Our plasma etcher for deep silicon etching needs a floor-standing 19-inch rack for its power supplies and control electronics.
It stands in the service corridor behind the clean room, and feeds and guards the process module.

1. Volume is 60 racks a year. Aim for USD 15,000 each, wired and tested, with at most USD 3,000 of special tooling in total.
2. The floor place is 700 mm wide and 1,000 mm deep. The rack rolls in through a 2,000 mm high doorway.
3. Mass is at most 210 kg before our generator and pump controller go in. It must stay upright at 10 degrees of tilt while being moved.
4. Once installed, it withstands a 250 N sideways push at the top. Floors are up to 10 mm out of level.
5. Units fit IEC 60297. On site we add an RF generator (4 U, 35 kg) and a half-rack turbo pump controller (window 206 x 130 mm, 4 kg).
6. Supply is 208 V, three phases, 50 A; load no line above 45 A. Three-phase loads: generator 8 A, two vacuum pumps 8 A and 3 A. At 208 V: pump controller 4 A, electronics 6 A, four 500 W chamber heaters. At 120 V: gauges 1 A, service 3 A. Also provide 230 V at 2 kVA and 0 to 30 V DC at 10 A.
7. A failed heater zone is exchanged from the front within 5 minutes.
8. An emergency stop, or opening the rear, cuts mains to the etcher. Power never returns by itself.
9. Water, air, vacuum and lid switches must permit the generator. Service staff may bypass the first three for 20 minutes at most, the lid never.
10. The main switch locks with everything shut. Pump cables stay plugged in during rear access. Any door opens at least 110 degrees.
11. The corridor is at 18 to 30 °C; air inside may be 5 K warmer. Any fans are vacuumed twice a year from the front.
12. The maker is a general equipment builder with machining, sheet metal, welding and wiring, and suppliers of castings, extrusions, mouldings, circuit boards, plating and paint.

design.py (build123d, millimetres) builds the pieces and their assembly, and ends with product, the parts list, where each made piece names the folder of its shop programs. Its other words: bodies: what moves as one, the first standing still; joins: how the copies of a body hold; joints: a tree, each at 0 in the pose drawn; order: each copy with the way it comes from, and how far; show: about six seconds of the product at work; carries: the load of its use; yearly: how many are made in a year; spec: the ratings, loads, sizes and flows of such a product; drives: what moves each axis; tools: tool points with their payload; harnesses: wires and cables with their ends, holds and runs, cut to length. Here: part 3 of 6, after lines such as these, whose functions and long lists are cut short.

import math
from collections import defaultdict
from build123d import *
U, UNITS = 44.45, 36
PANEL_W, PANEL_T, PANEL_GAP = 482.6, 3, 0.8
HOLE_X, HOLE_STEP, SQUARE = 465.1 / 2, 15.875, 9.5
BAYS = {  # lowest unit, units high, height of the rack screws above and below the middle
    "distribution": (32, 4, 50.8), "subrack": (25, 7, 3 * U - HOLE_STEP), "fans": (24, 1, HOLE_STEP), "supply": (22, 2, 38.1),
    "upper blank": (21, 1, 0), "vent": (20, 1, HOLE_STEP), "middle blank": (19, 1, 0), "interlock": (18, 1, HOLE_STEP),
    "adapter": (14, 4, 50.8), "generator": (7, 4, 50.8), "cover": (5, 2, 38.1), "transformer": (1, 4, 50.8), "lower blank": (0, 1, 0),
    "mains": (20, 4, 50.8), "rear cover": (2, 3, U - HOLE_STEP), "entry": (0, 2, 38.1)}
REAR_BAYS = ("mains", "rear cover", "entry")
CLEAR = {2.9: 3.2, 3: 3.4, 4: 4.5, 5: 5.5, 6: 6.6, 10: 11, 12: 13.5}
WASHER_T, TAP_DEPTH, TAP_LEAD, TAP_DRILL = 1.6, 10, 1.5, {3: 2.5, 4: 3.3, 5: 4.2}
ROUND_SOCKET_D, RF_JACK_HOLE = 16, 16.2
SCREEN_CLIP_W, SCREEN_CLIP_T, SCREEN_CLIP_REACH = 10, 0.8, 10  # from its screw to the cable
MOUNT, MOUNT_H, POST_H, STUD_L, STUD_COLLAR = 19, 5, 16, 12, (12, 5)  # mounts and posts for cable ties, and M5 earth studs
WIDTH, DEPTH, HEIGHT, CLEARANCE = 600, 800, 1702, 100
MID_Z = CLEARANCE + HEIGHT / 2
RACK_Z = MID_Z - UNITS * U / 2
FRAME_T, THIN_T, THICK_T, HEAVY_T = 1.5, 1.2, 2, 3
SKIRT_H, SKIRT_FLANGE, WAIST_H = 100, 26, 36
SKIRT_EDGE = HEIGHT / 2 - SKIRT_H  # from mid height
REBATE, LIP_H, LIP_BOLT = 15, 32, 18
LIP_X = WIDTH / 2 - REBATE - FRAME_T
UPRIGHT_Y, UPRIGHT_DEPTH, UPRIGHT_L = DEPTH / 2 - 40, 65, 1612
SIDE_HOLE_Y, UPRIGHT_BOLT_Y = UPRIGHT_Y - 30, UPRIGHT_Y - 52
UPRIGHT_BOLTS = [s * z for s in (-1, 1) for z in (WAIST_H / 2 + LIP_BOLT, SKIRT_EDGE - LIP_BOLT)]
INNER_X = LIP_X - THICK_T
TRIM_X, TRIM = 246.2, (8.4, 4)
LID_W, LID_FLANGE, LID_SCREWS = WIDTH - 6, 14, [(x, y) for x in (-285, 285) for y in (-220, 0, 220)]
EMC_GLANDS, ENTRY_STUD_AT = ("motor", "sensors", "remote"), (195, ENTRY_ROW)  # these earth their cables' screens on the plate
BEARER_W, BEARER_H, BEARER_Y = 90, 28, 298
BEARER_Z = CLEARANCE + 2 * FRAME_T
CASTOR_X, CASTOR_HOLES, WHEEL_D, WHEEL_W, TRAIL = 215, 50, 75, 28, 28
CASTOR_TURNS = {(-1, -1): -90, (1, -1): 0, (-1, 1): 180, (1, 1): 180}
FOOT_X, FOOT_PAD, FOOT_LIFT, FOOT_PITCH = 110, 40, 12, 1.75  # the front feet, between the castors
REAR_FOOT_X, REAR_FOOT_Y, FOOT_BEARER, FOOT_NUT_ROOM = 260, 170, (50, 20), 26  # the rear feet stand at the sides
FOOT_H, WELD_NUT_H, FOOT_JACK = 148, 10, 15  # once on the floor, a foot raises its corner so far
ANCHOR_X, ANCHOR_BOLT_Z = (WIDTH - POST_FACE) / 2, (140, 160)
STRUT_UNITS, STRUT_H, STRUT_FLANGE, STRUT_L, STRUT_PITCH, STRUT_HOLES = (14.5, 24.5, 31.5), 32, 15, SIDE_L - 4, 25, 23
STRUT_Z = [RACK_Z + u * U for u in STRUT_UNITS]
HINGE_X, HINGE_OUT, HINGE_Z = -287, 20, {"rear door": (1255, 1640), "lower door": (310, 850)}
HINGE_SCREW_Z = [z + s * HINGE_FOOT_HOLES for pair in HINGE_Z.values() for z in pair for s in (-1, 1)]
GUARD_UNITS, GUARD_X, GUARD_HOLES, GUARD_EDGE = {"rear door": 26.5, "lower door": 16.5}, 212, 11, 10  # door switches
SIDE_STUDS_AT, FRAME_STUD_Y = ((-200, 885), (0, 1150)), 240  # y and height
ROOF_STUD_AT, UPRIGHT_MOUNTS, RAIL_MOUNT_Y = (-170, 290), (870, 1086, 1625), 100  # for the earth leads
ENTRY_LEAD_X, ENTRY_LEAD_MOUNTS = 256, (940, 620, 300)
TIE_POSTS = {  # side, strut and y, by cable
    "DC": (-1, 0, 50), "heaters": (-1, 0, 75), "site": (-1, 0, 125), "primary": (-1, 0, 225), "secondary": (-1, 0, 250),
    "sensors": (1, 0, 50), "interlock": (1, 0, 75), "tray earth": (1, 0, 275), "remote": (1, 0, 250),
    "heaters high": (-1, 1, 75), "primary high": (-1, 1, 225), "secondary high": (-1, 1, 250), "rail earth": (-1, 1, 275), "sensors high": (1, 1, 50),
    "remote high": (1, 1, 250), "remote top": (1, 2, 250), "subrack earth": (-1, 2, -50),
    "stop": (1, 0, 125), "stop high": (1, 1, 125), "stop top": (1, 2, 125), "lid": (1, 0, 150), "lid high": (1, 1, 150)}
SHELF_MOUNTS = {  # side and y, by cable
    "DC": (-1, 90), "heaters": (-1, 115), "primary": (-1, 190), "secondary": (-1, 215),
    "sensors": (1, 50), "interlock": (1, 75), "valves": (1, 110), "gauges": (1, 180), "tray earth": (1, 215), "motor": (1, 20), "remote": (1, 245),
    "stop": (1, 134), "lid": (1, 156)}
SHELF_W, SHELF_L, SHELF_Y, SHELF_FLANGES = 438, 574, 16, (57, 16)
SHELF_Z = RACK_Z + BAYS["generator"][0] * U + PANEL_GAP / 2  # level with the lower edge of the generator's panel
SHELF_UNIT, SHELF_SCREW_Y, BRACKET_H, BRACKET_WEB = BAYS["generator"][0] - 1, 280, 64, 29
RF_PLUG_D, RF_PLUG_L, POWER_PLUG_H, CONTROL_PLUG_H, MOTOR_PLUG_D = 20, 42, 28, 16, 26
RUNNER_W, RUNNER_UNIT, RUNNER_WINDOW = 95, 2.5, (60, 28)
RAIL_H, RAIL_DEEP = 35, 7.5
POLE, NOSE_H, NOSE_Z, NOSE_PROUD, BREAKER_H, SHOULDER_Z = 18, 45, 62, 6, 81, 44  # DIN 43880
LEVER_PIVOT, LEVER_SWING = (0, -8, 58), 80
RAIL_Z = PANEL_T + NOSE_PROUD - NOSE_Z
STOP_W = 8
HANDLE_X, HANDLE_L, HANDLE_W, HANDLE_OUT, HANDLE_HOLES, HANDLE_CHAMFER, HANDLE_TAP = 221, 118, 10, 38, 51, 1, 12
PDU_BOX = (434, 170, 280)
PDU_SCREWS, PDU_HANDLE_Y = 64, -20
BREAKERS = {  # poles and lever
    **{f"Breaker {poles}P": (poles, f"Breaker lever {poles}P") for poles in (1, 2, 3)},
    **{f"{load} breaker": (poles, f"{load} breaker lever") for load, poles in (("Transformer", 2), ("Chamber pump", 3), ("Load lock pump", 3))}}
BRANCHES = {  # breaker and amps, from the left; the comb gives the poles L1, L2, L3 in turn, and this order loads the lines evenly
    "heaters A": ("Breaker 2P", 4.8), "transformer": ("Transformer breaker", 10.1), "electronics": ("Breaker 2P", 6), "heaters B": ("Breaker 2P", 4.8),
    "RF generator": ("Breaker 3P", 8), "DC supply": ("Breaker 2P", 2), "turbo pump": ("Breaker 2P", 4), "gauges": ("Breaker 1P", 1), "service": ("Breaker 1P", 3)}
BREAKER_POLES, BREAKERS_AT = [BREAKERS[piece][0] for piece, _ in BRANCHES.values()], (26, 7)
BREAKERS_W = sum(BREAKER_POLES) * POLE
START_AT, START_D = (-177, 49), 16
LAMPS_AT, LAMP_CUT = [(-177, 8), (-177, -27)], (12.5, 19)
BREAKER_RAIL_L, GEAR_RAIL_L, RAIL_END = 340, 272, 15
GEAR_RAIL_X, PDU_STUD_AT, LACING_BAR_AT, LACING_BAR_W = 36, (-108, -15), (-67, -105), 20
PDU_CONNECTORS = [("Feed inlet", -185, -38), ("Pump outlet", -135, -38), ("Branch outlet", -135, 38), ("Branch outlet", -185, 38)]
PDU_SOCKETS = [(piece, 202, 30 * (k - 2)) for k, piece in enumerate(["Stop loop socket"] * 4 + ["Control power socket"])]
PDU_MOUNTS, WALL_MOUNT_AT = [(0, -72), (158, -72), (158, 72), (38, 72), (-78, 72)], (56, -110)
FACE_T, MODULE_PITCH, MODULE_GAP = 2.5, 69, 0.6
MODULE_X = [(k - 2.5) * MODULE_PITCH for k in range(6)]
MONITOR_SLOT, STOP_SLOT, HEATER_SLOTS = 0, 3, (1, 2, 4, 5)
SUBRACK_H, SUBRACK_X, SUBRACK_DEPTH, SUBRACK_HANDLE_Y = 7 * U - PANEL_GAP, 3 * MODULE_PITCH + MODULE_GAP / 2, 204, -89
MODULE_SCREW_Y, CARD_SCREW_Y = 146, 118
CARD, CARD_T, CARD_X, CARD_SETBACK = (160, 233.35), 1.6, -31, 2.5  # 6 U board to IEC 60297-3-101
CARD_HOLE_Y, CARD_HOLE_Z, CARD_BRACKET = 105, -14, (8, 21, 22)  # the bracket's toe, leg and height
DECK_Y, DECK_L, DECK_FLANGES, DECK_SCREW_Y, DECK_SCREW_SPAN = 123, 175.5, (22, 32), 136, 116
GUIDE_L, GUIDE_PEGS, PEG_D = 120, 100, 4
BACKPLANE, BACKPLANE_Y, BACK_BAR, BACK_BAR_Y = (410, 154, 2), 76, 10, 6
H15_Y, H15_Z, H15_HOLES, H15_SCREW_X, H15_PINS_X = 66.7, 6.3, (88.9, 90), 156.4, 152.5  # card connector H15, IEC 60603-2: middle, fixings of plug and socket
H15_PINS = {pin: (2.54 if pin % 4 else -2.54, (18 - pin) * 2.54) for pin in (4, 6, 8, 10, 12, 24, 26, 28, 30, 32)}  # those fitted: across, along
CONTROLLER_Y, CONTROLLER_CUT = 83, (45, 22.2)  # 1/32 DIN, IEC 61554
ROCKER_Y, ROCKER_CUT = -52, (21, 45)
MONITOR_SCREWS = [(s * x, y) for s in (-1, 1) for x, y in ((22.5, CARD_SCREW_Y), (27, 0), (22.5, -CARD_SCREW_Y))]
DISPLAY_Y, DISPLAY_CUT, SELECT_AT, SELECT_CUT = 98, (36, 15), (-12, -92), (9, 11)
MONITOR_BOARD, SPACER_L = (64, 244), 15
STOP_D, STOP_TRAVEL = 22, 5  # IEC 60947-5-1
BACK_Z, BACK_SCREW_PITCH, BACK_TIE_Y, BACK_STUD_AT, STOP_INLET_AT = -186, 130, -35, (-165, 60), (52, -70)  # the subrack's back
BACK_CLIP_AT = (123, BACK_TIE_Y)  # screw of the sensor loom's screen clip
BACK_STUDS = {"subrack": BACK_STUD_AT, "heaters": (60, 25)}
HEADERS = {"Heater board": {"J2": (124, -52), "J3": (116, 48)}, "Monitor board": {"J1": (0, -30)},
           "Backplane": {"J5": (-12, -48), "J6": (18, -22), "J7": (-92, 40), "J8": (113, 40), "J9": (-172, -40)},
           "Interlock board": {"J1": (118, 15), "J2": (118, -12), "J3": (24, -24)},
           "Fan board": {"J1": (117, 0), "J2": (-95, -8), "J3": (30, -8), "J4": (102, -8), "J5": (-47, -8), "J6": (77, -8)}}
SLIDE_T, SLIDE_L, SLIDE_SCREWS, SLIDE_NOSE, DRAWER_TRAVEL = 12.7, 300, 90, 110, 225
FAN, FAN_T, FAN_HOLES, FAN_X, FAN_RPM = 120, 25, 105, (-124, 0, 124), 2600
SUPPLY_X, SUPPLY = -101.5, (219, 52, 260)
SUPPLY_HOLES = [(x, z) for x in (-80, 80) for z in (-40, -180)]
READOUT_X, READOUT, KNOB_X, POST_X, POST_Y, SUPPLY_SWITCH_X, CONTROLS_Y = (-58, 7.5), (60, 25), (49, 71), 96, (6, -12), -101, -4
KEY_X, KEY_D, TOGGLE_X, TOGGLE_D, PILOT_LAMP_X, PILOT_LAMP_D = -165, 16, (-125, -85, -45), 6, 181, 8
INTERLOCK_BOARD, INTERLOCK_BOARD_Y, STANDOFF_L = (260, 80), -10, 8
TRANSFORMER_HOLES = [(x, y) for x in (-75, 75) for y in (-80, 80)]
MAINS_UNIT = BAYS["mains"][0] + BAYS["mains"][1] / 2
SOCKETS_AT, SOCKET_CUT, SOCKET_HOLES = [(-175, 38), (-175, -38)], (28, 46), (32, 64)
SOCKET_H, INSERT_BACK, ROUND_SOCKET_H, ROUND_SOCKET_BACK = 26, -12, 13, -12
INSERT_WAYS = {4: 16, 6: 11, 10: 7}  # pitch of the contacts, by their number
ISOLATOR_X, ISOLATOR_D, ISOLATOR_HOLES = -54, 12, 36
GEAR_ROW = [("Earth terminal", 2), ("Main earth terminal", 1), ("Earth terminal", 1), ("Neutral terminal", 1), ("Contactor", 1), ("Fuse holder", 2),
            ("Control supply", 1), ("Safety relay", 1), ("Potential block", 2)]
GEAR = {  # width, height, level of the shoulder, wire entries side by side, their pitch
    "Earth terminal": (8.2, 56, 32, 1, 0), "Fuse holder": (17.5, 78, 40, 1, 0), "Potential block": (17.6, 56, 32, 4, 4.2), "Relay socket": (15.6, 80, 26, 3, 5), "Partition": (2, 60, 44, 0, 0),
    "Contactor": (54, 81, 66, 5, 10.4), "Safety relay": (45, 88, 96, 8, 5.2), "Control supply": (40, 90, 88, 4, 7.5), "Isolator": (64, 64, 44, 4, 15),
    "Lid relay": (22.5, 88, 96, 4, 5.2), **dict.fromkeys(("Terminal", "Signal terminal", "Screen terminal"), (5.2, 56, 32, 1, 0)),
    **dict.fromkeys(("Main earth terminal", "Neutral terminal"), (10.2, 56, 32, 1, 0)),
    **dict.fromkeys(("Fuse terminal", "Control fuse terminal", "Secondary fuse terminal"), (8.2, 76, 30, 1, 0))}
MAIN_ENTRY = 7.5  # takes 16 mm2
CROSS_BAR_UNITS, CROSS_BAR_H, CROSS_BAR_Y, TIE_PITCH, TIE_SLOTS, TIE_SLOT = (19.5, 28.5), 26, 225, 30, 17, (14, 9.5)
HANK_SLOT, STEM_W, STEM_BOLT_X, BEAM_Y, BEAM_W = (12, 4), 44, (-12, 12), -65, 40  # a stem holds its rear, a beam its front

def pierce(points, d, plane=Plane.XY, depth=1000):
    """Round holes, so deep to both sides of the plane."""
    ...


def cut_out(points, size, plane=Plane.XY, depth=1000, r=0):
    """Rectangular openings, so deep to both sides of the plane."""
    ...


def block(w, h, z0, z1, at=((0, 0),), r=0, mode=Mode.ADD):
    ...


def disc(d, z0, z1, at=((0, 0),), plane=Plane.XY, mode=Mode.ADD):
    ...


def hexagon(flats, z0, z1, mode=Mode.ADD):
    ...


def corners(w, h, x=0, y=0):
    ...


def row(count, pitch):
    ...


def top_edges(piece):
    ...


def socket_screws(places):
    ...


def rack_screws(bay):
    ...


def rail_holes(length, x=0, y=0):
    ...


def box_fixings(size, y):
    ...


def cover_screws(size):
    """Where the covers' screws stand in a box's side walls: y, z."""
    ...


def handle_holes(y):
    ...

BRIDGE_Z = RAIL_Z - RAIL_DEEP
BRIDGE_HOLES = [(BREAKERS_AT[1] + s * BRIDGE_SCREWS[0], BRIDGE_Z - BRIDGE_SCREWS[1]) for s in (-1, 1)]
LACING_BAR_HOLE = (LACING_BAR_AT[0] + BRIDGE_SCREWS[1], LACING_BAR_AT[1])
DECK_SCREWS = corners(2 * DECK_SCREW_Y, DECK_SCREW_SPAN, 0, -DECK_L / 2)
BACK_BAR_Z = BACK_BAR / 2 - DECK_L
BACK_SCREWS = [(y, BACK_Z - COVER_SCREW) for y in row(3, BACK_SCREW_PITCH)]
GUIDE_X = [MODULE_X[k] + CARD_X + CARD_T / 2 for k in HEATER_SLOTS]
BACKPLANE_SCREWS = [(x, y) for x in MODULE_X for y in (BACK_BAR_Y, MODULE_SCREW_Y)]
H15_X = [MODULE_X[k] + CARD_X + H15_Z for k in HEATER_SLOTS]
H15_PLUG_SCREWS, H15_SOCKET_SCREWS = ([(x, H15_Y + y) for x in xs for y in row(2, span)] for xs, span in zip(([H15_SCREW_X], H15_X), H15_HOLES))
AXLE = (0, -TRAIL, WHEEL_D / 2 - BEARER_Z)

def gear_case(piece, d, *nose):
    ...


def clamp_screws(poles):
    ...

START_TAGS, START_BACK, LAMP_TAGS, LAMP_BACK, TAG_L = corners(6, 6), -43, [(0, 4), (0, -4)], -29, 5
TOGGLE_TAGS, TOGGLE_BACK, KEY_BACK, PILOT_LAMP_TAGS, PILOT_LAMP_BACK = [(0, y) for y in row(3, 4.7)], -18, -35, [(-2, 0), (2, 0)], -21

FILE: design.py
def make_toggle_housing():
    with BuildPart() as housing:
        block(8, 13, -PANEL_T - 10, -PANEL_T)
        disc(TOGGLE_D, -PANEL_T, 5)
        block(3, 4.4, 1.5, 5, mode=Mode.SUBTRACT)
        disc(1, -2, 2, [(0, 3.5)], Plane.YZ)
        block(2, 0.8, TOGGLE_BACK, TOGGLE_BACK + TAG_L, at=TOGGLE_TAGS)
    return housing.part


def make_toggle_lever():
    with BuildPart() as lever:
        with Locations(Rot(12, 0, 0) * Pos(0, 0, -1.2)):
            Cone(1.3, 1.1, 10, align=(Align.CENTER, Align.CENTER, Align.MIN))
        pierce([(0, 0)], 1.1, Plane.YZ)
    return lever.part


def make_pilot_lamp():
    with BuildPart() as lamp:
        disc(10.5, 0, 4)
        fillet(top_edges(lamp), 2.5)
        disc(PILOT_LAMP_D, -16, 0)
        block(0.5, 2, PILOT_LAMP_BACK, PILOT_LAMP_BACK + TAG_L, at=PILOT_LAMP_TAGS)
    return lamp.part


def make_power_socket():
    """Bulkhead housing of a rectangular industrial connector."""
    with BuildPart() as housing:
        block(43, 74, 0, 4, r=4)
        block(36, 54, 4, SOCKET_H, r=5)
        block(26, 44, 0, SOCKET_H, r=2, mode=Mode.SUBTRACT)
        pierce(corners(*SOCKET_HOLES), CLEAR[3])
    return housing.part


def insert_contacts(ways):
    """Two columns of contacts, and the earth clamp under them."""
    return [*[(x, -y) for x in (-6, 6) for y in row(ways // 2, INSERT_WAYS[ways])], (0, -18)]


def make_socket_insert(ways, pins=False):
    contacts, d, top = insert_contacts(ways), MAIN_ENTRY if ways == 4 else 4, SOCKET_H - 1
    with BuildPart() as insert:
        block(26, 44, INSERT_BACK, top, r=2)
        pierce(contacts, d, Plane.XY.offset(INSERT_BACK), 8)
        if pins:
            block(22, 34, top - 12, top, r=1, mode=Mode.SUBTRACT)
            disc(4, top - 12, top, [*contacts[:-1], (0, 0)])
        else:
            pierce(contacts[:-1], 4, Plane.XY.offset(top), 12)
    return insert.part


def make_latched_housing():
    with BuildPart() as housing:
        add([make_power_socket(), make_socket_latch()])
    return housing.part


def solder_cups(ways):
    return [tuple(at.position)[:2] for at in PolarLocations(3 + ways / 4, ways, 225, -360).local_locations]


def make_round_socket(ways):
    """M12 socket to IEC 61076-2, on an M16 bush."""
    with BuildPart() as socket:
        hexagon(19, 0, 3)
        disc(15, 3, ROUND_SOCKET_H)
        disc(ROUND_SOCKET_D, ROUND_SOCKET_BACK, 0)
        pierce([(0, 0)], 12, Plane.XY.offset(ROUND_SOCKET_H), 9)
        disc(8, 0, ROUND_SOCKET_H)
        pierce(solder_cups(ways), 2.5, Plane.XY.offset(ROUND_SOCKET_BACK), 4)
    return socket.part


def make_round_inlet():
    """M12 plug to IEC 61076-2, four pins on a circle of 5, on an M16 bush."""
    with BuildPart() as inlet:
        hexagon(19, 0, 3)
        disc(12, 3, ROUND_SOCKET_H)
        disc(ROUND_SOCKET_D, ROUND_SOCKET_BACK, 0)
        pierce([(0, 0)], 8.3, Plane.XY.offset(ROUND_SOCKET_H), 9)
        disc(1, 3, ROUND_SOCKET_H - 3, PolarLocations(2.5, 4, 45).local_locations)
        pierce(solder_cups(4), 2.5, Plane.XY.offset(ROUND_SOCKET_BACK), 4)
    return inlet.part


def make_socket_latch():
    with BuildPart() as latch:
        block(40, 39, 12, 22, at=[(0, -9.5)], r=7)
        block(20, 8, 16, 22, at=[(0, -32)], r=2)
        block(36, 54, 12, 22, r=5, mode=Mode.SUBTRACT)
    return latch.part


def make_isolator_body():
    """On the rail; the knob's shaft draws out of it as the panel comes off."""
    nose = -RAIL_Z - PANEL_T
    with BuildPart() as body:
        gear_case("Isolator", MAIN_ENTRY, (24, nose))
        pierce([(0, 0)], 8.2, Plane.XY.offset(nose), 12)
    return body.part


def make_isolator_plate():
    with BuildPart() as plate:
        block(68, 68, 0, 7, r=5)
        pierce([(0, 0)], 8.2)
        pierce(corners(ISOLATOR_HOLES, ISOLATOR_HOLES), CLEAR[4])
        pierce(corners(ISOLATOR_HOLES, ISOLATOR_HOLES), 9, Plane.XY.offset(7), 5)
    return plate.part


def make_isolator_knob():
    with BuildPart() as knob:
        disc(60, 7, 18)
        chamfer(top_edges(knob), 3)
        block(13, 54, 16, 34, r=5)
        chamfer(top_edges(knob), 2)
        disc(8, -PANEL_T - 12, 7)
    return knob.part


# ---- Bought units ----
def make_slide_channel():
    """x = 0 on the housing's wall, the drawer toward -x; z = 0 between the screws."""
    with BuildPart() as outer:
        block(10, 27, SLIDE_NOSE - SLIDE_L, SLIDE_NOSE, at=[(-5, 0)])
        block(4.2, 23.2, SLIDE_NOSE - SLIDE_L, SLIDE_NOSE, at=[(-6.1, 0)], mode=Mode.SUBTRACT)
        block(4, 17.2, SLIDE_NOSE - SLIDE_L, SLIDE_NOSE, at=[(-9, 0)], mode=Mode.SUBTRACT)
        pierce([(0, -SLIDE_SCREWS), (0, SLIDE_SCREWS)], 4, Plane.YZ)
    return outer.part


def make_slide_bar():
    with BuildPart() as inner:
        block(4, 23, SLIDE_NOSE - SLIDE_L, SLIDE_NOSE, at=[(-6.1, 0)])
        block(6, 17, SLIDE_NOSE - SLIDE_L, SLIDE_NOSE, at=[(3 - SLIDE_T, 0)])
        pierce([(0, -SLIDE_SCREWS), (0, SLIDE_SCREWS)], 4, Plane.YZ)
    return inner.part


def make_fan_case():
    with BuildPart() as case:
        block(FAN, FAN, 0, FAN_T, r=6)
        pierce([(0, 0)], FAN - 4)
        block(FAN - 2, 5, 0, 3)
        block(5, FAN - 2, 0, 3)
        disc(42, 0, 3.8)
        disc(12, 3.8, 18)
        pierce(corners(FAN_HOLES, FAN_HOLES), CLEAR[4])
    return case.part


def make_fan_rotor():
    with BuildPart() as rotor:
        disc(44, 4, FAN_T - 1)
        with PolarLocations(37, 7), Locations(Pos(0, 0, 14) * Rot(35, 0, 0)):
            Box(38, 28, 1.4)
        pierce([(0, 0)], 12.1, depth=18)
    return rotor.part


def make_fan_guard():
    with BuildPart() as guard:
        with BuildSketch():
            for r in range(56, 14, -7):
                Circle(r)
                Circle(r - 1.6, mode=Mode.SUBTRACT)
            Circle(14)
            for angle in (45, -45):
                Rectangle(FAN_HOLES * math.sqrt(2), 3, rotation=angle)
            with GridLocations(FAN_HOLES, FAN_HOLES, 2, 2):
                Circle(4.5)
                Circle(CLEAR[4] / 2, mode=Mode.SUBTRACT)
        extrude(amount=WASHER_T)
    return guard.part


def make_card_plug():
    """Angled, on the board's rear edge at x = 0; z = 0 in the middle of its shroud."""
    seat = CARD_T - H15_Z
    with BuildPart() as plug:
        block(12, 94, seat, seat + 4, at=[(-6, 0)])
        block(12, 80, seat, 7.4, at=[(-6, 0)])
        block(10, 87, -7.4, 7.4, at=[(5, 0)])
        block(10, 85, -6.3, 6.3, at=[(5, 0)], mode=Mode.SUBTRACT)
        for z, y in H15_PINS.values():
            block(8, 0.8, z - 2.4, z + 2.4, at=[(4, y)])
        pierce([(x - CARD[0], y - H15_Y) for x, y in H15_PLUG_SCREWS], 2.5)
    return plug.part


def make_card_socket():
    with BuildPart() as socket:
        block(14.8, 95, 0, 2.9)
        block(12.2, 84.6, 2.9, 12.6)
        chamfer(top_edges(socket), 0.6)
        cut_out(H15_PINS.values(), (5.2, 0.9), Plane.XY.offset(12.6), 9)
        pierce([(0, y) for y in row(2, H15_HOLES[1])], 2.5)
    return socket.part


def make_card_guide():
    """Groove 1.9 wide for a board of 1.6; two pegs snap into the deck."""
    with BuildPart() as guide:
        block(7.5, GUIDE_L, 0, 8.3)
        block(1.9, GUIDE_L, 6.2, 8.3, mode=Mode.SUBTRACT)
        pegs = [(0, -GUIDE_PEGS / 2), (0, GUIDE_PEGS / 2)]
        disc(PEG_D - 0.1, -FRAME_T, 0, pegs)
        with Locations(*[(x, y, -FRAME_T - 1.5) for x, y in pegs]):
            Cone(PEG_D / 2 - 0.4, PEG_D / 2 + 0.4, 3)
    return guide.part


SUPPLY_FASCIA = (SUPPLY[0] - 1, SUPPLY[1] - 3)
SUPPLY_INLET_X, SUPPLY_OUTPUTS, SUPPLY_BACK = -10, [(-85, 0), (-75, 0)], -SUPPLY[2] - 12


def make_supply_case():
    with BuildPart() as case:
        block(*SUPPLY[:2], -SUPPLY[2], 0, r=2)
        block(*SUPPLY_FASCIA, 0, 3)
        block(*READOUT, 2, 3, at=[(x, CONTROLS_Y + 1) for x in READOUT_X], mode=Mode.SUBTRACT)
        block(14.4, 23, -5, 3, at=[(SUPPLY_SWITCH_X, CONTROLS_Y)], mode=Mode.SUBTRACT)
        disc(3, SUPPLY_SWITCH_X - 7.5, SUPPLY_SWITCH_X + 7.5, [(CONTROLS_Y, 1)], Plane.YZ)
        pierce([(x, 2 * CONTROLS_Y) for x in KNOB_X], 6.1, depth=8)
        pierce([(x, z - PANEL_T) for x, z in SUPPLY_HOLES], 4, Plane.XZ.offset(-SUPPLY[1] / 2), 8)
        cut_out([(60 + x, 0) for x in row(10, 8)], (4, 36), Plane.XY.offset(-SUPPLY[2]), 2)
        cut_out([(SUPPLY_INLET_X, 0)], (26, 18), Plane.XY.offset(-SUPPLY[2]), 18, r=2)  # inlet C14, IEC 60320
        block(2, 4, 1 - SUPPLY[2], 18 - SUPPLY[2], at=[(SUPPLY_INLET_X + x, y) for x, y in ((-7, -2), (0, 2), (7, -2))])
        block(24, 16, SUPPLY_BACK, -SUPPLY[2], at=[(-80, 0)])
        pierce(SUPPLY_OUTPUTS, 4.5, Plane.XY.offset(SUPPLY_BACK), 8)
    return case.part


def make_supply_bezel():
    with BuildPart() as bezel:
        block(SUPPLY[0] + 6, SUPPLY[1] + 5, 0, 5, r=2)
        cut_out([(0, 0)], SUPPLY_FASCIA)
    return bezel.part


def make_supply_knob():
    with BuildPart() as knob:
        disc(14, 0.2, 13)
        chamfer(top_edges(knob), 1.2)
        disc(6, -11, 0.2)
        block(1, 5, 12.5, 13, at=[(0, 3)], mode=Mode.SUBTRACT)
    return knob.part


def make_binding_post():
    with BuildPart() as post:
        disc(15, 0, 3)
        disc(12, 3, 11)
        pierce([(0, 0)], 4, Plane.XY.offset(11), 9)
    return post.part


CORE, COIL, LIMB, CLAMP_T, EYE_L = (192, 110, 160), (124, 170, 92), 32, 3, 24  # EI 192 laminations
COIL_Z = CLAMP_T + (CORE[2] - COIL[2]) / 2
STRIP_X, STRIP_Y, STRIP_Z = row(8, 11), CORE[1] / 2 + CLAMP_T + 24, 146  # its wire entries
STRIP_SEAT, STRIP_RIVETS = Plane.XZ.offset(-CORE[1] / 2 - CLAMP_T), [(x, STRIP_Z) for x in row(2, 110)]


def make_transformer_core():
    """Four bolts squeeze the stack between two angle feet and two bars, whose lifting eyes stand out sideways to keep it within its four units."""
    top, faces = CLAMP_T + CORE[2], [(0, y) for y in row(2, CORE[1] + CLAMP_T)]
    bolts = corners(CORE[0] - LIMB, CORE[2] - LIMB, 0, CLAMP_T + CORE[2] / 2)
    with BuildPart() as core:
        block(*CORE[:2], CLAMP_T, top)
        block(LIMB, CORE[1], CLAMP_T + LIMB, top - LIMB, at=[(x, 0) for x in row(2, 3 * LIMB)], mode=Mode.SUBTRACT)
        block(CORE[0], 40, 0, CLAMP_T, at=[(0, y) for y in row(2, CORE[1] + 40)])
        block(CORE[0], CLAMP_T, 0, LIMB, at=faces)
        block(CORE[0] + 2 * EYE_L, CLAMP_T, top - LIMB, top, at=faces)
        pierce([(x, top - LIMB / 2) for x in row(2, CORE[0] + EYE_L)], 12, Plane.XZ)
        with BuildSketch(Plane.XZ), Locations(*bolts):
            RegularPolygon(6.5, 6, major_radius=False)
        extrude(amount=CORE[1] / 2 + CLAMP_T + 6, both=True)
        disc(4, -4, 0, STRIP_RIVETS, STRIP_SEAT)
        disc(8, -6, -4, STRIP_RIVETS, STRIP_SEAT)
        pierce(TRANSFORMER_HOLES, 7)
    return core.part


def make_transformer_strip():
    with BuildPart() as strip:
        block(96, 24, STRIP_Z - 12, STRIP_Z + 15, at=[(0, STRIP_Y - 12)])
        block(124, 4, STRIP_Z - 8, STRIP_Z + 8, at=[(0, STRIP_Y - 22)])
        pierce(STRIP_RIVETS, 4, STRIP_SEAT)
        pierce([(x, STRIP_Y - 10) for x in STRIP_X], 6, Plane.XY.offset(STRIP_Z + 15), 4)
        pierce([(x, STRIP_Z) for x in STRIP_X], 6, Plane.XZ.offset(-STRIP_Y), 9)
    return strip.part


def make_transformer_coil():
    with BuildPart() as coil:
        block(*COIL[:2], COIL_Z, COIL_Z + COIL[2], r=28)
        cut_out([(0, 0)], (2 * LIMB, CORE[1]))
    return coil.part


# ---- Where each copy stands, what it moves with, and when it goes in ----
PLACES, BODIES, JOINS, JOINTS, DRIVES = defaultdict(list), defaultdict(list, cabinet=[]), [], [], []
FITTINGS = {}  # the copies of breakers, glands, tie mounts and earth studs, by what they serve
FLIP, UP, DOWN, RIGHT, LEFT = Rot(0, 180, 0), Rot(-90, 0, 0), Rot(90, 0, 0), Rot(0, 90, 0), Rot(0, -90, 0)  # turn z to -z, +y, -y, +x, -x
HALF_TURN = Rot(0, 0, 180)
OVERHEAD = (0, 0, HEIGHT)  # the way out by the open roof
X, Y, Z, LEFTWARD, FORWARD, BACK = (1, 0, 0), (0, 1, 0), (0, 0, 1), (-1, 0, 0), (0, -1, 0), (0, 0, -1)


def point(at, p=(0, 0, 0)):
    return [round(v, 3) + 0.0 for v in (at * Pos(*p)).position]


def heading(at, way=Z):
    return [round(v, 5) + 0.0 for v in (at * Pos(*way)).position - at.position]


def facing_front(y, z):
    return Pos(0, y, z) * DOWN


def facing_rear(y, z):
    return HALF_TURN * facing_front(-y, z)


def facing_side(side, x, z):
    """On the plane at x, looking toward +x (side 1) or -x."""
    return Pos(x, 0, z) * Rot(0, 0, 90 * side) * DOWN


def bay_at(bay):
    z = RACK_Z + (BAYS[bay][0] + BAYS[bay][1] / 2) * U
    return facing_rear(UPRIGHT_Y, z) if bay in REAR_BAYS else facing_front(-UPRIGHT_Y, z)


def on(at, points, z=0, turn=Location()):
    return [at * Pos(x, y, z) * turn for x, y in points]


def on_sides(at, x, points, inward=False):
    """Places (y, z) on both walls at -x and +x."""
    return [at * Pos(s * x, y, z) * (RIGHT if (s > 0) != inward else LEFT) for s in (-1, 1) for y, z in points]


def place(piece, at, body=None):
    PLACES[piece].append(at)
    name = f"{piece}-{len(PLACES[piece])}"
    if body and body != "cabinet":
        BODIES[body].append(name)
    return name


def joint(name, kind, parent, at, axis, span=None, **words):
    """A joint that moves the body of the same name."""
    JOINTS.append({"name": name, "type": kind, "on": parent, "moves": name, "at": point(at), "axis": heading(at, axis), **({"range": list(span)} if span else {}), **words})

class Bench:
    """A sub-assembly with the steps that build it. Ways are in the coordinates of the piece that comes in."""

    def __init__(self, name, body="cabinet"):
        self.name, self.body, self.steps = name, body, []

    def fit(self, piece, places, way=Z, travel=40, join=None, body=None, onward=()):
        names, by_way = [], defaultdict(list)
        for at in places if isinstance(places, list) else [places]:
            names.append(place(piece, at, body or self.body))
            by_way[tuple(heading(at, way))].append(names[-1])
            if join:
                JOINS.append([names[-1], *join])
        for comes, copies in by_way.items():
            self.put(copies, comes, travel, onward)
        return names if isinstance(places, list) else names[0]

    def unit(self, at, parts, way=Z, travel=60, join=None, onward=()):
        """One bought unit; a part is a piece's name, or (name, place in the unit, body)."""
        parts = [(p, Location(), None) if isinstance(p, str) else p for p in parts]
        names = [place(piece, at * where, body or self.body) for piece, where, body in parts]
        if join:
            JOINS.append([names[0], *join])
        self.put(names, heading(at, way), travel, onward)
        return names

    def put(self, copies, comes, travel, onward=()):
        """Onward: further moves, in the rack's coordinates, until the copies are outside."""
        way = {"path": [[travel * v for v in comes], *onward]} if onward else {"from": list(comes), "travel": travel}
        self.steps.append({"put": copies, **(way if any("put" in step for step in self.steps) else {})})

    def take(self, other, comes=Z, travel=100, onward=()):
        self.steps.append({"group": other.name, "steps": other.steps})
        self.put(["@" + other.name], comes, travel, onward)

    def clinch(self, d, places, sheet):
        return self.fit(f"Clinch nut M{d}", places, travel=6, join=(sheet, "press"))

    def screw(self, d, length, places, body=None, travel=0, onward=()):
        return self.fit(f"Screw M{d}x{length}", places, travel=travel or length + 2, body=body, onward=onward)

    def glands(self, at, glands, t):
        """Cable glands in a wall t thick, whose outside looks to -z."""
        for name, (d, x, y) in glands.items():
            kind = "EMC gland" if name in EMC_GLANDS else "Gland"
            FITTINGS[f"{name} gland"] = self.fit(f"{kind} M{d}", at * Pos(x, y) * FLIP, travel=15)
            self.fit(f"{kind} nut M{d}", at * Pos(x, y, t), travel=12)

    def screen_clip(self, name, at, sheet, t):
        self.clinch(3, at * Pos(0, 0, -t) * FLIP, sheet)
        FITTINGS[f"{name} clip"] = self.fit(f"{name.capitalize()} screen clip", at, travel=10)
        self.screw(3, 6, at * Pos(0, 0, 2 * SCREEN_CLIP_T))

    def mounts(self, name, places, sheet, onward=()):
        for number, copy in enumerate(self.fit("Tie mount", places, travel=10, join=(sheet, "glue"), onward=onward), 1):
            FITTINGS[f"{name} {number}"] = copy

    def earth_stud(self, name, at, sheet):
        """Welded on before coating, and capped so that its collar stays bare."""
        FITTINGS[f"{name} stud"] = self.fit("Weld stud", at, travel=10, join=(sheet, "weld"))
        self.fit("Earth nut", at * Pos(0, 0, STUD_COLLAR[1]), travel=STUD_L)


rack = Bench("rack")


def fit_frame():
    """Two mitred end frames, MIG welded and ground, joined by six depth members and three bearers."""
    ends = []
    for name, turn, left, right in (("front frame", Location(), "Front post", "Front post"), ("rear frame", HALF_TURN, "Latch post", "Hinge post")):
        end, middle = Bench(name), turn * Pos(0, -DEPTH / 2, MID_Z)
        members = []
        for piece, angle, half in ((right, 180, WIDTH / 2), ("Frame head", 90, HEIGHT / 2), ("Frame head", -90, HEIGHT / 2), (left, 0, WIDTH / 2)):
            members.append(end.fit(piece, middle * Rot(0, angle, 0) * Pos(-half, 0, 0), (-1, 0, 0), 80))
            if piece == "Hinge post":
                end.clinch(4, on(facing_front(DEPTH / 2 - FRAME_T, 0), [(HINGE_X, z) for z in HINGE_SCREW_Z]), members[0])
            if piece in ("Hinge post", "Latch post"):
                x = ANCHOR_X if piece == "Latch post" else -ANCHOR_X
                end.clinch(6, on(facing_front(DEPTH / 2 - FRAME_T, 0), [(x, z) for z in ANCHOR_BOLT_Z]), members[-1])
        JOINS.extend([post, head, "weld"] for post in members[::3] for head in members[1:3])
        ends.append((end, members[3], members[0]))
    rack.take(ends[0][0])
    posts, low_rails = {-1: (ends[0][1], ends[1][2]), 1: (ends[0][2], ends[1][1])}, []
    for side, turn in ((-1, HALF_TURN), (1, Location())):
        middle = turn * Pos(WIDTH / 2, 0, MID_Z)
        for level, piece, at in (("bottom", "Vented rail", middle * Rot(180, 0, 0) * Pos(0, 0, SKIRT_EDGE)), ("waist", "Waist rail", middle),
                                 ("top", "Vented rail", middle * Pos(0, 0, SKIRT_EDGE))):
            member = Bench(f"{SIDES[side]} {level} rail")
            rail = member.fit(piece, at)
            heights = (-LIP_BOLT,) if piece == "Vented rail" else row(2, WAIST_H + 2 * LIP_BOLT)
            holes = [(y, z) for y in row(2, 2 * UPRIGHT_BOLT_Y) for z in heights] + [(side * BEAM_Y, heights[0])] * (level == "waist")
            member.clinch(6, [at * Pos(-REBATE, y, z) * RIGHT for y, z in holes], rail)
            if piece == "Vented rail":
                member.clinch(5, on(at, [(x - WIDTH / 2, y) for x, y in LID_SCREWS if x > 0], SKIRT_H - 2 * FRAME_T, FLIP), rail)
            elif side < 0:
                member.earth_stud("frame", Pos(-LIP_X, FRAME_STUD_Y, MID_Z + WAIST_H / 2 + LIP_BOLT) * RIGHT, rail)
            rack.take(member, (side, 0, 0), 60)
            JOINS.extend([rail, post, "weld"] for post in posts[side])
            low_rails += [rail] * (level == "bottom")
    for end in (-1, 1):
        member, at = Bench(f"{ENDS[end]} bearer"), Pos(0, end * BEARER_Y, BEARER_Z)
        bearer = member.fit("Castor bearer", at * FLIP)
        if end < 0:
            member.fit("Weld nut", on(at, [(-FOOT_X, 0), (FOOT_X, 0)], HEAVY_T), join=(bearer, "weld"))
        member.clinch(6, on(at, [p for s in (-1, 1) for p in corners(CASTOR_HOLES, CASTOR_HOLES, s * CASTOR_X)], HEAVY_T), bearer)
        JOINS.extend([bearer, rail, "weld"] for rail in low_rails)
        rack.take(member, Z, 10, [(0, DEPTH, 0)])
    member, at = Bench("foot bearer"), Pos(0, REAR_FOOT_Y, BEARER_Z)
    bearer = member.fit("Foot bearer", at * FLIP)
    member.fit("Weld nut", on(at, [(-REAR_FOOT_X, 0), (REAR_FOOT_X, 0)], 0, FLIP), join=(bearer, "weld"))
    JOINS.extend([bearer, rail, "weld"] for rail in low_rails)
    rack.take(member, Z, 2 * BEARER_H, [(0, DEPTH, 0)])
    rack.take(ends[1][0], Y, 60)


def fit_base():
    floor, travel = Pos(0, 0, CLEARANCE), FOOT_LIFT + FOOT_JACK
    rack.fit("Floor", floor * FLIP, travel=70)
    rack.screw(5, 10, on(floor, LID_SCREWS, 0, FLIP))
    for (side, end), angle in CASTOR_TURNS.items():
        where, at = f"{ENDS[end]} {SIDES[side]}", Pos(side * CASTOR_X, end * BEARER_Y, BEARER_Z)
        swivel = Rot(0, 0, angle)
        rack.unit(at, ["Castor plate", ("Castor fork", swivel, f"{where} castor"), ("Castor wheel", swivel * Pos(*AXLE), f"{where} wheel")], BACK)
        rack.fit("Bolt M6x12", on(at, corners(CASTOR_HOLES, CASTOR_HOLES), -3, FLIP), travel=14)
        joint(f"{where} castor", "hinge", "cabinet", at * Pos(0, 0, -13), Z)
        joint(f"{where} wheel", "hinge", f"{where} castor", at * swivel * Pos(*AXLE), X)
        foot = Pos(side * FOOT_X, -BEARER_Y) if end < 0 else Pos(side * REAR_FOOT_X, REAR_FOOT_Y)
        seat = BEARER_Z - WELD_NUT_H * (end > 0)
        spindle = Bench(f"{where} foot", f"{where} foot")
        spindle.fit("Levelling foot", foot * Pos(0, 0, FOOT_LIFT))
        spindle.fit("Foot lock nut", foot * Pos(0, 0, seat) * FLIP, BACK, 80)
        rack.take(spindle, BACK, 80)
        rack.fit("Foot stop nut", foot * Pos(0, 0, seat + HEAVY_T + WELD_NUT_H + travel), body=f"{where} foot")
        joint(f"{where} foot", "screw", "cabinet", foot * Pos(0, 0, seat + WELD_NUT_H / 2), BACK, (0, round(360 * travel / FOOT_PITCH)), pitch=FOOT_PITCH)
    rack.fit("Anchor bracket", [Pos(x, DEPTH / 2, FOOT_LIFT) for x in (-ANCHOR_X, ANCHOR_X)], Y)
    bolts = [(x, z) for x in (-ANCHOR_X, ANCHOR_X) for z in ANCHOR_BOLT_Z]
    rack.fit("Washer M6", on(facing_rear(DEPTH / 2, 0), bolts, HEAVY_T))
    rack.fit("Bolt M6x12", on(facing_rear(DEPTH / 2, 0), bolts, HEAVY_T + WASHER_T), travel=14)


def side_holes(side, end, units, t=0):
    """Places on an upright's side flange, looking inward, over a part t thick."""
    return [Pos(side * (INNER_X - t), end * SIDE_HOLE_Y, RACK_Z + u * U) * (LEFT if side > 0 else RIGHT) for u in units]


def lip_bolts(side, end, heights, t):
    """Places where an upright is bolted to the rails' lips, looking inward, over a part t thick."""
    return [Pos(side * (INNER_X - t), end * UPRIGHT_BOLT_Y, MID_Z + z) * (LEFT if side > 0 else RIGHT) for z in heights]


GUARDS_AT = {name: facing_rear(UPRIGHT_Y, RACK_Z + unit * U) for name, unit in GUARD_UNITS.items()}
GUARD_SCREWS = [(-HOLE_X, -HOLE_STEP), (-HOLE_X, HOLE_STEP)]
SHELF_UNITS, MAINS_UNITS = ((unit - 0.5, unit + 0.5) for unit in (SHELF_UNIT, MAINS_UNIT))


def fit_uprights():
    nuts = [at for bay in BAYS for at in on(bay_at(bay), rack_screws(bay), -THICK_T, FLIP)]
    nuts += [at for guard in GUARDS_AT.values() for at in on(guard, GUARD_SCREWS, -THICK_T, FLIP)]
    lowest, *upper = sorted(UPRIGHT_BOLTS)
    for end in (-1, 1):
        for side in (-1, 1):
            angle = Bench(f"{ENDS[end]} {SIDES[side]} upright")
            at = (HALF_TURN if end > 0 else Location()) * Pos(0, -UPRIGHT_Y, MID_Z) * (FLIP if side == end else Location())
            upright = angle.fit("Upright", at)
            units = (RUNNER_UNIT, *SHELF_UNITS, *STRUT_UNITS, *(u + k for u in (*CROSS_BAR_UNITS, MAINS_UNITS[0]) for k in (0, 1) if end > 0))
            own = [n for n in nuts if n.position.X * side > 0 and n.position.Y * end > 0]
            angle.fit("Cage nut", own + [p * FLIP for p in side_holes(side, end, units, -THICK_T)], travel=8, join=(upright, "clamp"))
            angle.fit("Trim strip", at * Pos(TRIM_X, -TRIM[1] / 2), (0, -1, 0), 10, (upright, "glue"))
            if (side, end) == (-1, 1):
                angle.mounts("upright", [Pos(-INNER_X, UPRIGHT_BOLT_Y, z) * RIGHT for z in UPRIGHT_MOUNTS], upright)
            if (side, end) == (1, 1):
                angle.mounts("entry lead", [Pos(ENTRY_LEAD_X, UPRIGHT_Y - THICK_T, z) * DOWN * Rot(0, 0, 90) for z in ENTRY_LEAD_MOUNTS], upright)
            rack.take(angle, (0, -end, 0), 40, [(-side * 80, 0, 0), OVERHEAD])
            rack.screw(6, 12, lip_bolts(side, end, upper, 0), travel=110, onward=[(0, end * 120, 0)])
    for side in (-1, 1):
        for piece, t, units, shared in (("Runner", HEAVY_T, (RUNNER_UNIT,), [lowest]), ("Depth strut", THICK_T, STRUT_UNITS, [])):
            rack.fit(piece, [facing_side(-side, side * INNER_X, RACK_Z + u * U) for u in units], travel=100)
            for end in (-1, 1):
                rack.screw(6, 12, side_holes(side, end, units, t) + lip_bolts(side, end, shared, t), travel=110, onward=[(0, end * 120, 0)])
    for name, (side, level, y) in TIE_POSTS.items():
        at = Pos(0, y) * facing_side(-side, side * (INNER_X - THICK_T), STRUT_Z[level]) * Rot(0, 0, 90 * (name != "subrack earth"))
        FITTINGS[f"{name} post"] = rack.fit("Tie post", at, travel=60, join=(f"Depth strut-{len(STRUT_UNITS) * (side > 0) + level + 1}", "snap"))


def lying(x, y, high, angle):
    return Pos(x, y, SHELF_Z + high / 2) * Rot(0, 0, angle) * DOWN


# The bays of the generator and the pump controller are empty: their plugs lie on the shelf.
LOOSE_PLUGS = {"RF plug": [lying(-8, -130, RF_PLUG_D, -55), lying(50, 5, RF_PLUG_D, 35)],
               "Power plug": [lying(-96, -42, POWER_PLUG_H, 10), lying(-118, 180, POWER_PLUG_H, 140)],
               "Control plug": [lying(-22, -42, CONTROL_PLUG_H, 0)], "Pump control plug": [lying(-90, 138, CONTROL_PLUG_H, 120)],
               "Motor plug": [lying(160, -95, MOTOR_PLUG_D, 170)]}


def fit_brackets(end, units):
    for side in (-1, 1):
        at = Location(Plane((side * INNER_X, end * SIDE_HOLE_Y, RACK_Z + sum(units) / 2 * U), (0, -end, 0), (-side, 0, 0)))
        rack.fit("Shelf bracket", at, travel=100)
        rack.screw(6, 12, side_holes(side, end, units, THICK_T), travel=110)


def fit_shelf():
    for end in (-1, 1):
        fit_brackets(end, SHELF_UNITS)
    bench, holes = Bench("shelf"), [(s * SHELF_SCREW_Y, RACK_Z + SHELF_UNIT * U) for s in (-1, 1)]
    shelf = bench.fit("Shelf", Pos(0, SHELF_Y, SHELF_Z))
    bench.clinch(6, on_sides(Location(), SHELF_W / 2 - THICK_T, holes, True), shelf)
    rack.take(bench, FORWARD, DEPTH)
    rack.screw(6, 12, on_sides(Location(), SHELF_W / 2 + THICK_T, holes))
    for name, (side, y) in SHELF_MOUNTS.items():
        at = Pos(0, y) * facing_side(side, side * SHELF_W / 2, holes[0][1]) * Rot(0, 0, 90)
        FITTINGS[f"{name} mount"] = rack.fit("Tie mount", at, travel=100, join=(shelf, "glue"))
    for piece, places in LOOSE_PLUGS.items():
        rack.fit(piece, places, Y, 60, (shelf, "rests"))


def screw_to_rack(at, holes, t=PANEL_T):
    rack.fit("Rack washer", on(at, holes, t), travel=60)
    rack.fit("Rack screw", on(at, holes, t + WASHER_T), travel=70)


def load(bench, bay, depth, t=PANEL_T):
    """Slides a finished unit into its bay and screws it to the uprights."""
    rack.take(bench, heading(bay_at(bay)), depth + 80)
    screw_to_rack(bay_at(bay), rack_screws(bay), t)


def fit_rail(bench, piece, at, length, sheet, t):
    """A 35 mm rail with its face at the place given, on a sheet t thick."""
    bench.clinch(4, on(at, rail_holes(length), -RAIL_DEEP - t, FLIP), sheet)
    rail = bench.fit(piece, at, travel=20)
    bench.screw(4, 8, on(at, rail_holes(length), 1 - RAIL_DEEP))
    return rail


def row_width(gear):
    return sum(GEAR[piece][0] * count for piece, count in gear)


def fit_row(bench, at, gear, rail, onward=()):
    """Clips gear side by side on a rail, ending at the place given."""
    x = -row_width(gear)
    for piece, count in gear:
        for _ in range(count):
            bench.unit(at * Pos(x + GEAR[piece][0] / 2, 0), [piece, "Relay"] if piece == "Relay socket" else [piece], travel=15, join=(rail, "snap"), onward=onward)
            x += GEAR[piece][0]


def fit_end_stops(bench, at, left, right, rail, onward=()):
    bench.fit("End stop", on(at, [(left - STOP_W / 2, 0), (right + STOP_W / 2, 0)]), travel=15, join=(rail, "snap"), onward=onward)


def fit_comb(bench, piece, at, poles):
    bench.fit(piece, at, Y, 20)
    bench.fit("Terminal screw", on(at, clamp_screws(poles), SHOULDER_Z - 5.5), travel=20)


def fit_breaker(bench, at, piece, name, rail):
    pair = bench.unit(at, [piece, (BREAKERS[piece][1], Pos(*LEVER_PIVOT), name)], travel=20, join=(rail, "snap"))
    joint(name, "hinge", "cabinet", at * Pos(*LEVER_PIVOT), (-1, 0, 0), (0, LEVER_SWING), holds_by=pair)
    FITTINGS[name] = pair[0]


def fit_round_sockets(bench, back, sockets):
    for piece, x, y in sockets:
        bench.fit(piece, back * Pos(x, y) * FLIP)
        bench.fit("Bush nut M16", back * Pos(x, y, THIN_T), travel=15)


def fit_board(bench, piece, at, posts, sheet):
    """On standoffs that are pressed in from the sheet's outer face."""
    bench.fit("Standoff", on(at, posts), BACK, 12, (sheet, "press"))
    bench.fit(piece, at * Pos(0, 0, STANDOFF_L))
    bench.screw(3, 6, on(at, posts, STANDOFF_L + CARD_T))


def close_box(bench, at, size, top, bottom=None):
    bench.fit(top, at * Pos(0, size[1] / 2, -size[2] / 2) * UP)
    if bottom:
        bench.fit(bottom, at * Pos(0, -size[1] / 2, -size[2] / 2) * DOWN)
    bench.fit("Tapping screw", on_sides(at, size[0] / 2, cover_screws(size)), travel=10)


def fit_distribution():
    at, unit = bay_at("distribution"), Bench("distribution unit")
    box = unit.fit("Distribution box", at)
    unit.clinch(3, on(at, box_fixings(PDU_BOX, PDU_SCREWS), -THIN_T, FLIP), box)
    back = at * Pos(0, 0, -PDU_BOX[2])
    unit.clinch(3, on(back, socket_screws(PDU_CONNECTORS), THIN_T), box)
    FITTINGS["distribution stud"] = unit.fit("Stud M5", back * Pos(*PDU_STUD_AT), BACK, 15, (box, "press"))
    unit.fit("Earth nut", back * Pos(*PDU_STUD_AT, THIN_T), travel=15)
    for piece, x, y in PDU_CONNECTORS:
        unit.unit(back * Pos(x, y) * FLIP, [piece, f"{piece} insert"])
    unit.screw(3, 8, on(back, socket_screws(PDU_CONNECTORS), -4, FLIP))
    fit_round_sockets(unit, back, PDU_SOCKETS)
    gear, half = back * Pos(GEAR_RAIL_X, 0, THIN_T + RAIL_DEEP), row_width(GEAR_ROW) / 2
    rail = fit_rail(unit, "Gear rail", gear, GEAR_RAIL_L, box, THIN_T)
    fit_row(unit, gear * Pos(half, 0), GEAR_ROW, rail)
    fit_end_stops(unit, gear, -half, half, rail)
    unit.mounts("back", [back * Pos(x, y, THIN_T) * Rot(0, 0, 90 * (abs(y) < 50)) for x, y in PDU_MOUNTS], box)
    unit.mounts("wall", [at * Pos(THIN_T - PDU_BOX[0] / 2, *WALL_MOUNT_AT) * RIGHT], box)

    bank, middle = Bench("breaker bank"), at * Pos(*BREAKERS_AT, RAIL_Z)
    bridge = bank.fit("Breaker bridge", at * Pos(0, BREAKERS_AT[1], BRIDGE_Z))
    rail, x = fit_rail(bank, "Breaker rail", middle, BREAKER_RAIL_L, bridge, THICK_T), -BREAKERS_W / 2
    for poles, (branch, (piece, _)) in zip(BREAKER_POLES, BRANCHES.items()):
        fit_breaker(bank, middle * Pos(x + poles * POLE / 2, 0), piece, f"{branch} breaker", rail)
        x += poles * POLE
    fit_end_stops(bank, middle, -x, x, rail)
    fit_comb(bank, "Comb busbar", middle, sum(BREAKER_POLES))
    unit.take(bank, heading(at, Y), PDU_BOX[1])
    unit.fit("Lacing bar", at * Pos(0, *LACING_BAR_AT) * DOWN)
    unit.fit("Tapping screw", on_sides(at, PDU_BOX[0] / 2, [*BRIDGE_HOLES, LACING_BAR_HOLE]), travel=10)

    front = Bench("distribution front")
    panel = front.fit("Distribution panel", at)
    start = at * Pos(*START_AT, PANEL_T)
    front.unit(start, ["Start button housing", ("Start button", Location(), "start button")])
    front.fit("Bush nut M16", start * Pos(0, 0, -PANEL_T) * FLIP)
    joint("start button", "slide", "cabinet", start, BACK, (0, 3))
    for lamp in on(at, LAMPS_AT, PANEL_T):
        front.unit(lamp, ["Supply lamp", "Supply lamp lens"], join=(panel, "snap"))
    front.fit("Handle", on(at, [(-HANDLE_X, PDU_HANDLE_Y), (HANDLE_X, PDU_HANDLE_Y)], PANEL_T))
    front.fit("Handle screw", on(at, handle_holes(PDU_HANDLE_Y), 0, FLIP))
    unit.take(front, heading(at), 60)
    unit.screw(3, 8, on(at, box_fixings(PDU_BOX, PDU_SCREWS), PANEL_T))
    close_box(unit, at, PDU_BOX, "Distribution cover", "Distribution cover")
    load(unit, "distribution", PDU_BOX[2])


def fit_heater_module(at, number):
    name = f"heater module {number}"
    module = Bench(name, name)
    face = module.fit("Heater face", at)
    module.fit("Card bracket", on(at, [(0, y) for y in row(2, CARD_SCREW_Y + CARD_HOLE_Y)]), BACK)
    module.fit("Pull knob", on(at, [(0, -CARD_SCREW_Y), (0, CARD_SCREW_Y)], FACE_T), travel=10)
    card, side = Bench(f"heater card {number}", name), at * Pos(CARD_X, 0, -CARD_SETBACK) * RIGHT
    board = card.fit("Heater board", side)
    card.fit("Card plug", side * Pos(CARD[0], H15_Y, H15_Z), join=(board, "solder"))
    card.screw(2.5, 5, on(side, H15_PLUG_SCREWS, 0, FLIP))
    module.take(card, heading(side, BACK), 40)
    module.screw(3, 6, [at * Pos(CARD_X, s * CARD_HOLE_Y, CARD_HOLE_Z) * LEFT for s in (-1, 1)])
    module.unit(at * Pos(0, CONTROLLER_Y, FACE_T), ["Temperature controller", ("Controller window", Pos(0, 3.5, 6), None), ("Controller keys", Pos(0, -7, 6), None)],
                travel=110, join=(face, "snap"))
    switch = at * Pos(0, ROCKER_Y, FACE_T)
    pair = module.unit(switch, ["Heater switch", ("Heater rocker", Location(), f"heater switch {number}")], join=(face, "snap"))
    rack.take(module, heading(at), 240)
    loosened = {}
    for level, y in (("upper", MODULE_SCREW_Y), ("lower", -MODULE_SCREW_Y)):
        screw = f"{level} screw of module {number}"
        rack.screw(4, 8, at * Pos(0, y, FACE_T), body=screw)
        loosened[screw] = 8 * 360
        joint(screw, "screw", "cabinet", at * Pos(0, y, 0), Z, (0, loosened[screw]), pitch=0.7, comes_out=True)
    joint(name, "slide", "cabinet", at * Pos(CARD_X, 0, -DECK_L / 2), Z, (0, CARD[0]), comes_out=True, after=loosened)
    joint(f"heater switch {number}", "hinge", name, switch, (-1, 0, 0), (0, 24), holds_by=pair)


def fit_subrack():
    at, unit = bay_at("subrack"), Bench("subrack")
    for s, level in ((-1, "lower"), (1, "upper")):
        bench, face = Bench(f"{level} deck"), at * Pos(0, s * DECK_Y, -DECK_L / 2) * (DOWN if s > 0 else UP)
        deck, holes = bench.fit("Card deck", face), [(x, s * MODULE_SCREW_Y) for x in MODULE_X]
        bench.clinch(4, on(at, holes, -FRAME_T, FLIP) + on(at, holes if s > 0 else [], FRAME_T - DECK_L)
                     + on_sides(at, SUBRACK_X - FRAME_T, [p for p in DECK_SCREWS if p[0] * s > 0], True), deck)
        bench.fit("Card guide", on(face, [(x, 0) for x in GUIDE_X]), travel=10, join=(deck, "snap"))
        unit.take(bench, heading(at, X), 40)
        if s < 0:
            unit.fit("Left cheek", at, (-1, 0, 0))
    unit.fit("Backplane bar", at * Pos(0, BACK_BAR_Y, BACK_BAR_Z), X)
    unit.fit("Right cheek", at, X)
    unit.screw(4, 8, on_sides(at, SUBRACK_X + FACE_T, [*DECK_SCREWS, (BACK_BAR_Y, BACK_BAR_Z)]))
    card = Bench("backplane")
    board = card.fit("Backplane", at * Pos(0, BACKPLANE_Y, -DECK_L - BACKPLANE[2]))
    card.fit("Card socket", on(at, [(x, H15_Y) for x in H15_X], -DECK_L), join=(board, "solder"))
    card.screw(2.5, 5, on(at, H15_SOCKET_SCREWS, -DECK_L - BACKPLANE[2], FLIP))
    unit.take(card, heading(at, BACK), 40)
    unit.screw(4, 8, on(at, BACKPLANE_SCREWS, -DECK_L - BACKPLANE[2], FLIP))
    cover, outside = Bench("subrack back"), at * Pos(0, 0, BACK_Z - THIN_T)
    back = cover.fit("Subrack back", at)
    for name, spot in BACK_STUDS.items():
        FITTINGS[f"{name} stud"] = cover.fit("Stud M5", outside * Pos(*spot, THIN_T) * FLIP, BACK, 15, (back, "press"))
        cover.fit("Earth nut", outside * Pos(*spot) * FLIP, travel=15)
    fit_round_sockets(cover, outside, [("Stop loop inlet", *STOP_INLET_AT)])
    cover.screen_clip("sensor", outside * Pos(*BACK_CLIP_AT) * FLIP, back, THIN_T)
    for ref in ("J5", "J6", "J7"):
        FITTINGS[f"{ref} mount"] = cover.fit("Tie mount", outside * Pos(HEADERS["Backplane"][ref][0], BACK_TIE_Y) * FLIP * Rot(0, 0, 90), join=(back, "glue"))
    unit.take(cover, heading(at, BACK), 40)
    unit.fit("Tapping screw", on_sides(at, SUBRACK_X + FACE_T, BACK_SCREWS), travel=10)
    unit.fit("Handle", on(at, [(-HANDLE_X, SUBRACK_HANDLE_Y), (HANDLE_X, SUBRACK_HANDLE_Y)], FACE_T))
    unit.fit("Handle screw", on(at, handle_holes(SUBRACK_HANDLE_Y), 0, FLIP))
    load(unit, "subrack", SUBRACK_DEPTH, FACE_T)
    for number, slot in enumerate(HEATER_SLOTS, 1):
        fit_heater_module(at * Pos(MODULE_X[slot], 0), number)

    monitor, slot = Bench("monitor module"), at * Pos(MODULE_X[MONITOR_SLOT], 0)
    face = monitor.fit("Monitor face", slot)
    parts = [monitor.fit(piece, slot * Pos(*spot, FACE_T), join=(face, "snap")) for piece, spot in (("Pressure display", (0, DISPLAY_Y)), ("Service socket", SELECT_AT))]
    monitor.fit("Spacer", on(slot, MONITOR_SCREWS, 0, FLIP))
    monitor.screw(3, 8, on(slot, MONITOR_SCREWS, FACE_T))
    board = monitor.fit("Monitor board", slot * Pos(0, 0, -SPACER_L) * FLIP)
    JOINS.extend([part, board, "solder"] for part in parts)
    monitor.screw(3, 6, on(slot, MONITOR_SCREWS, -SPACER_L - CARD_T, FLIP))
    rack.take(monitor, heading(at))

    stop, slot = Bench("stop module"), at * Pos(MODULE_X[STOP_SLOT], 0)
    button = slot * Pos(0, 0, FACE_T + 1)
    stop.fit("Stop face", slot)
    stop.fit("Stop legend disc", slot * Pos(0, 0, FACE_T))
    parts = stop.unit(button, ["Stop housing", ("Stop head", Location(), "emergency stop"), ("Stop barrel", Location(), "emergency stop")])
    stop.fit("Stop ring nut", slot * FLIP)
    stop.fit("Stop contacts", button, BACK, join=(parts[0], "snap"))
    joint("emergency stop", "slide", "cabinet", button, BACK, (0, STOP_TRAVEL), holds_by=parts[:2])
    rack.take(stop, heading(at), 120)
    rack.screw(4, 8, on(at, [(MODULE_X[k], s * MODULE_SCREW_Y) for k in (MONITOR_SLOT, STOP_SLOT) for s in (-1, 1)], FACE_T))
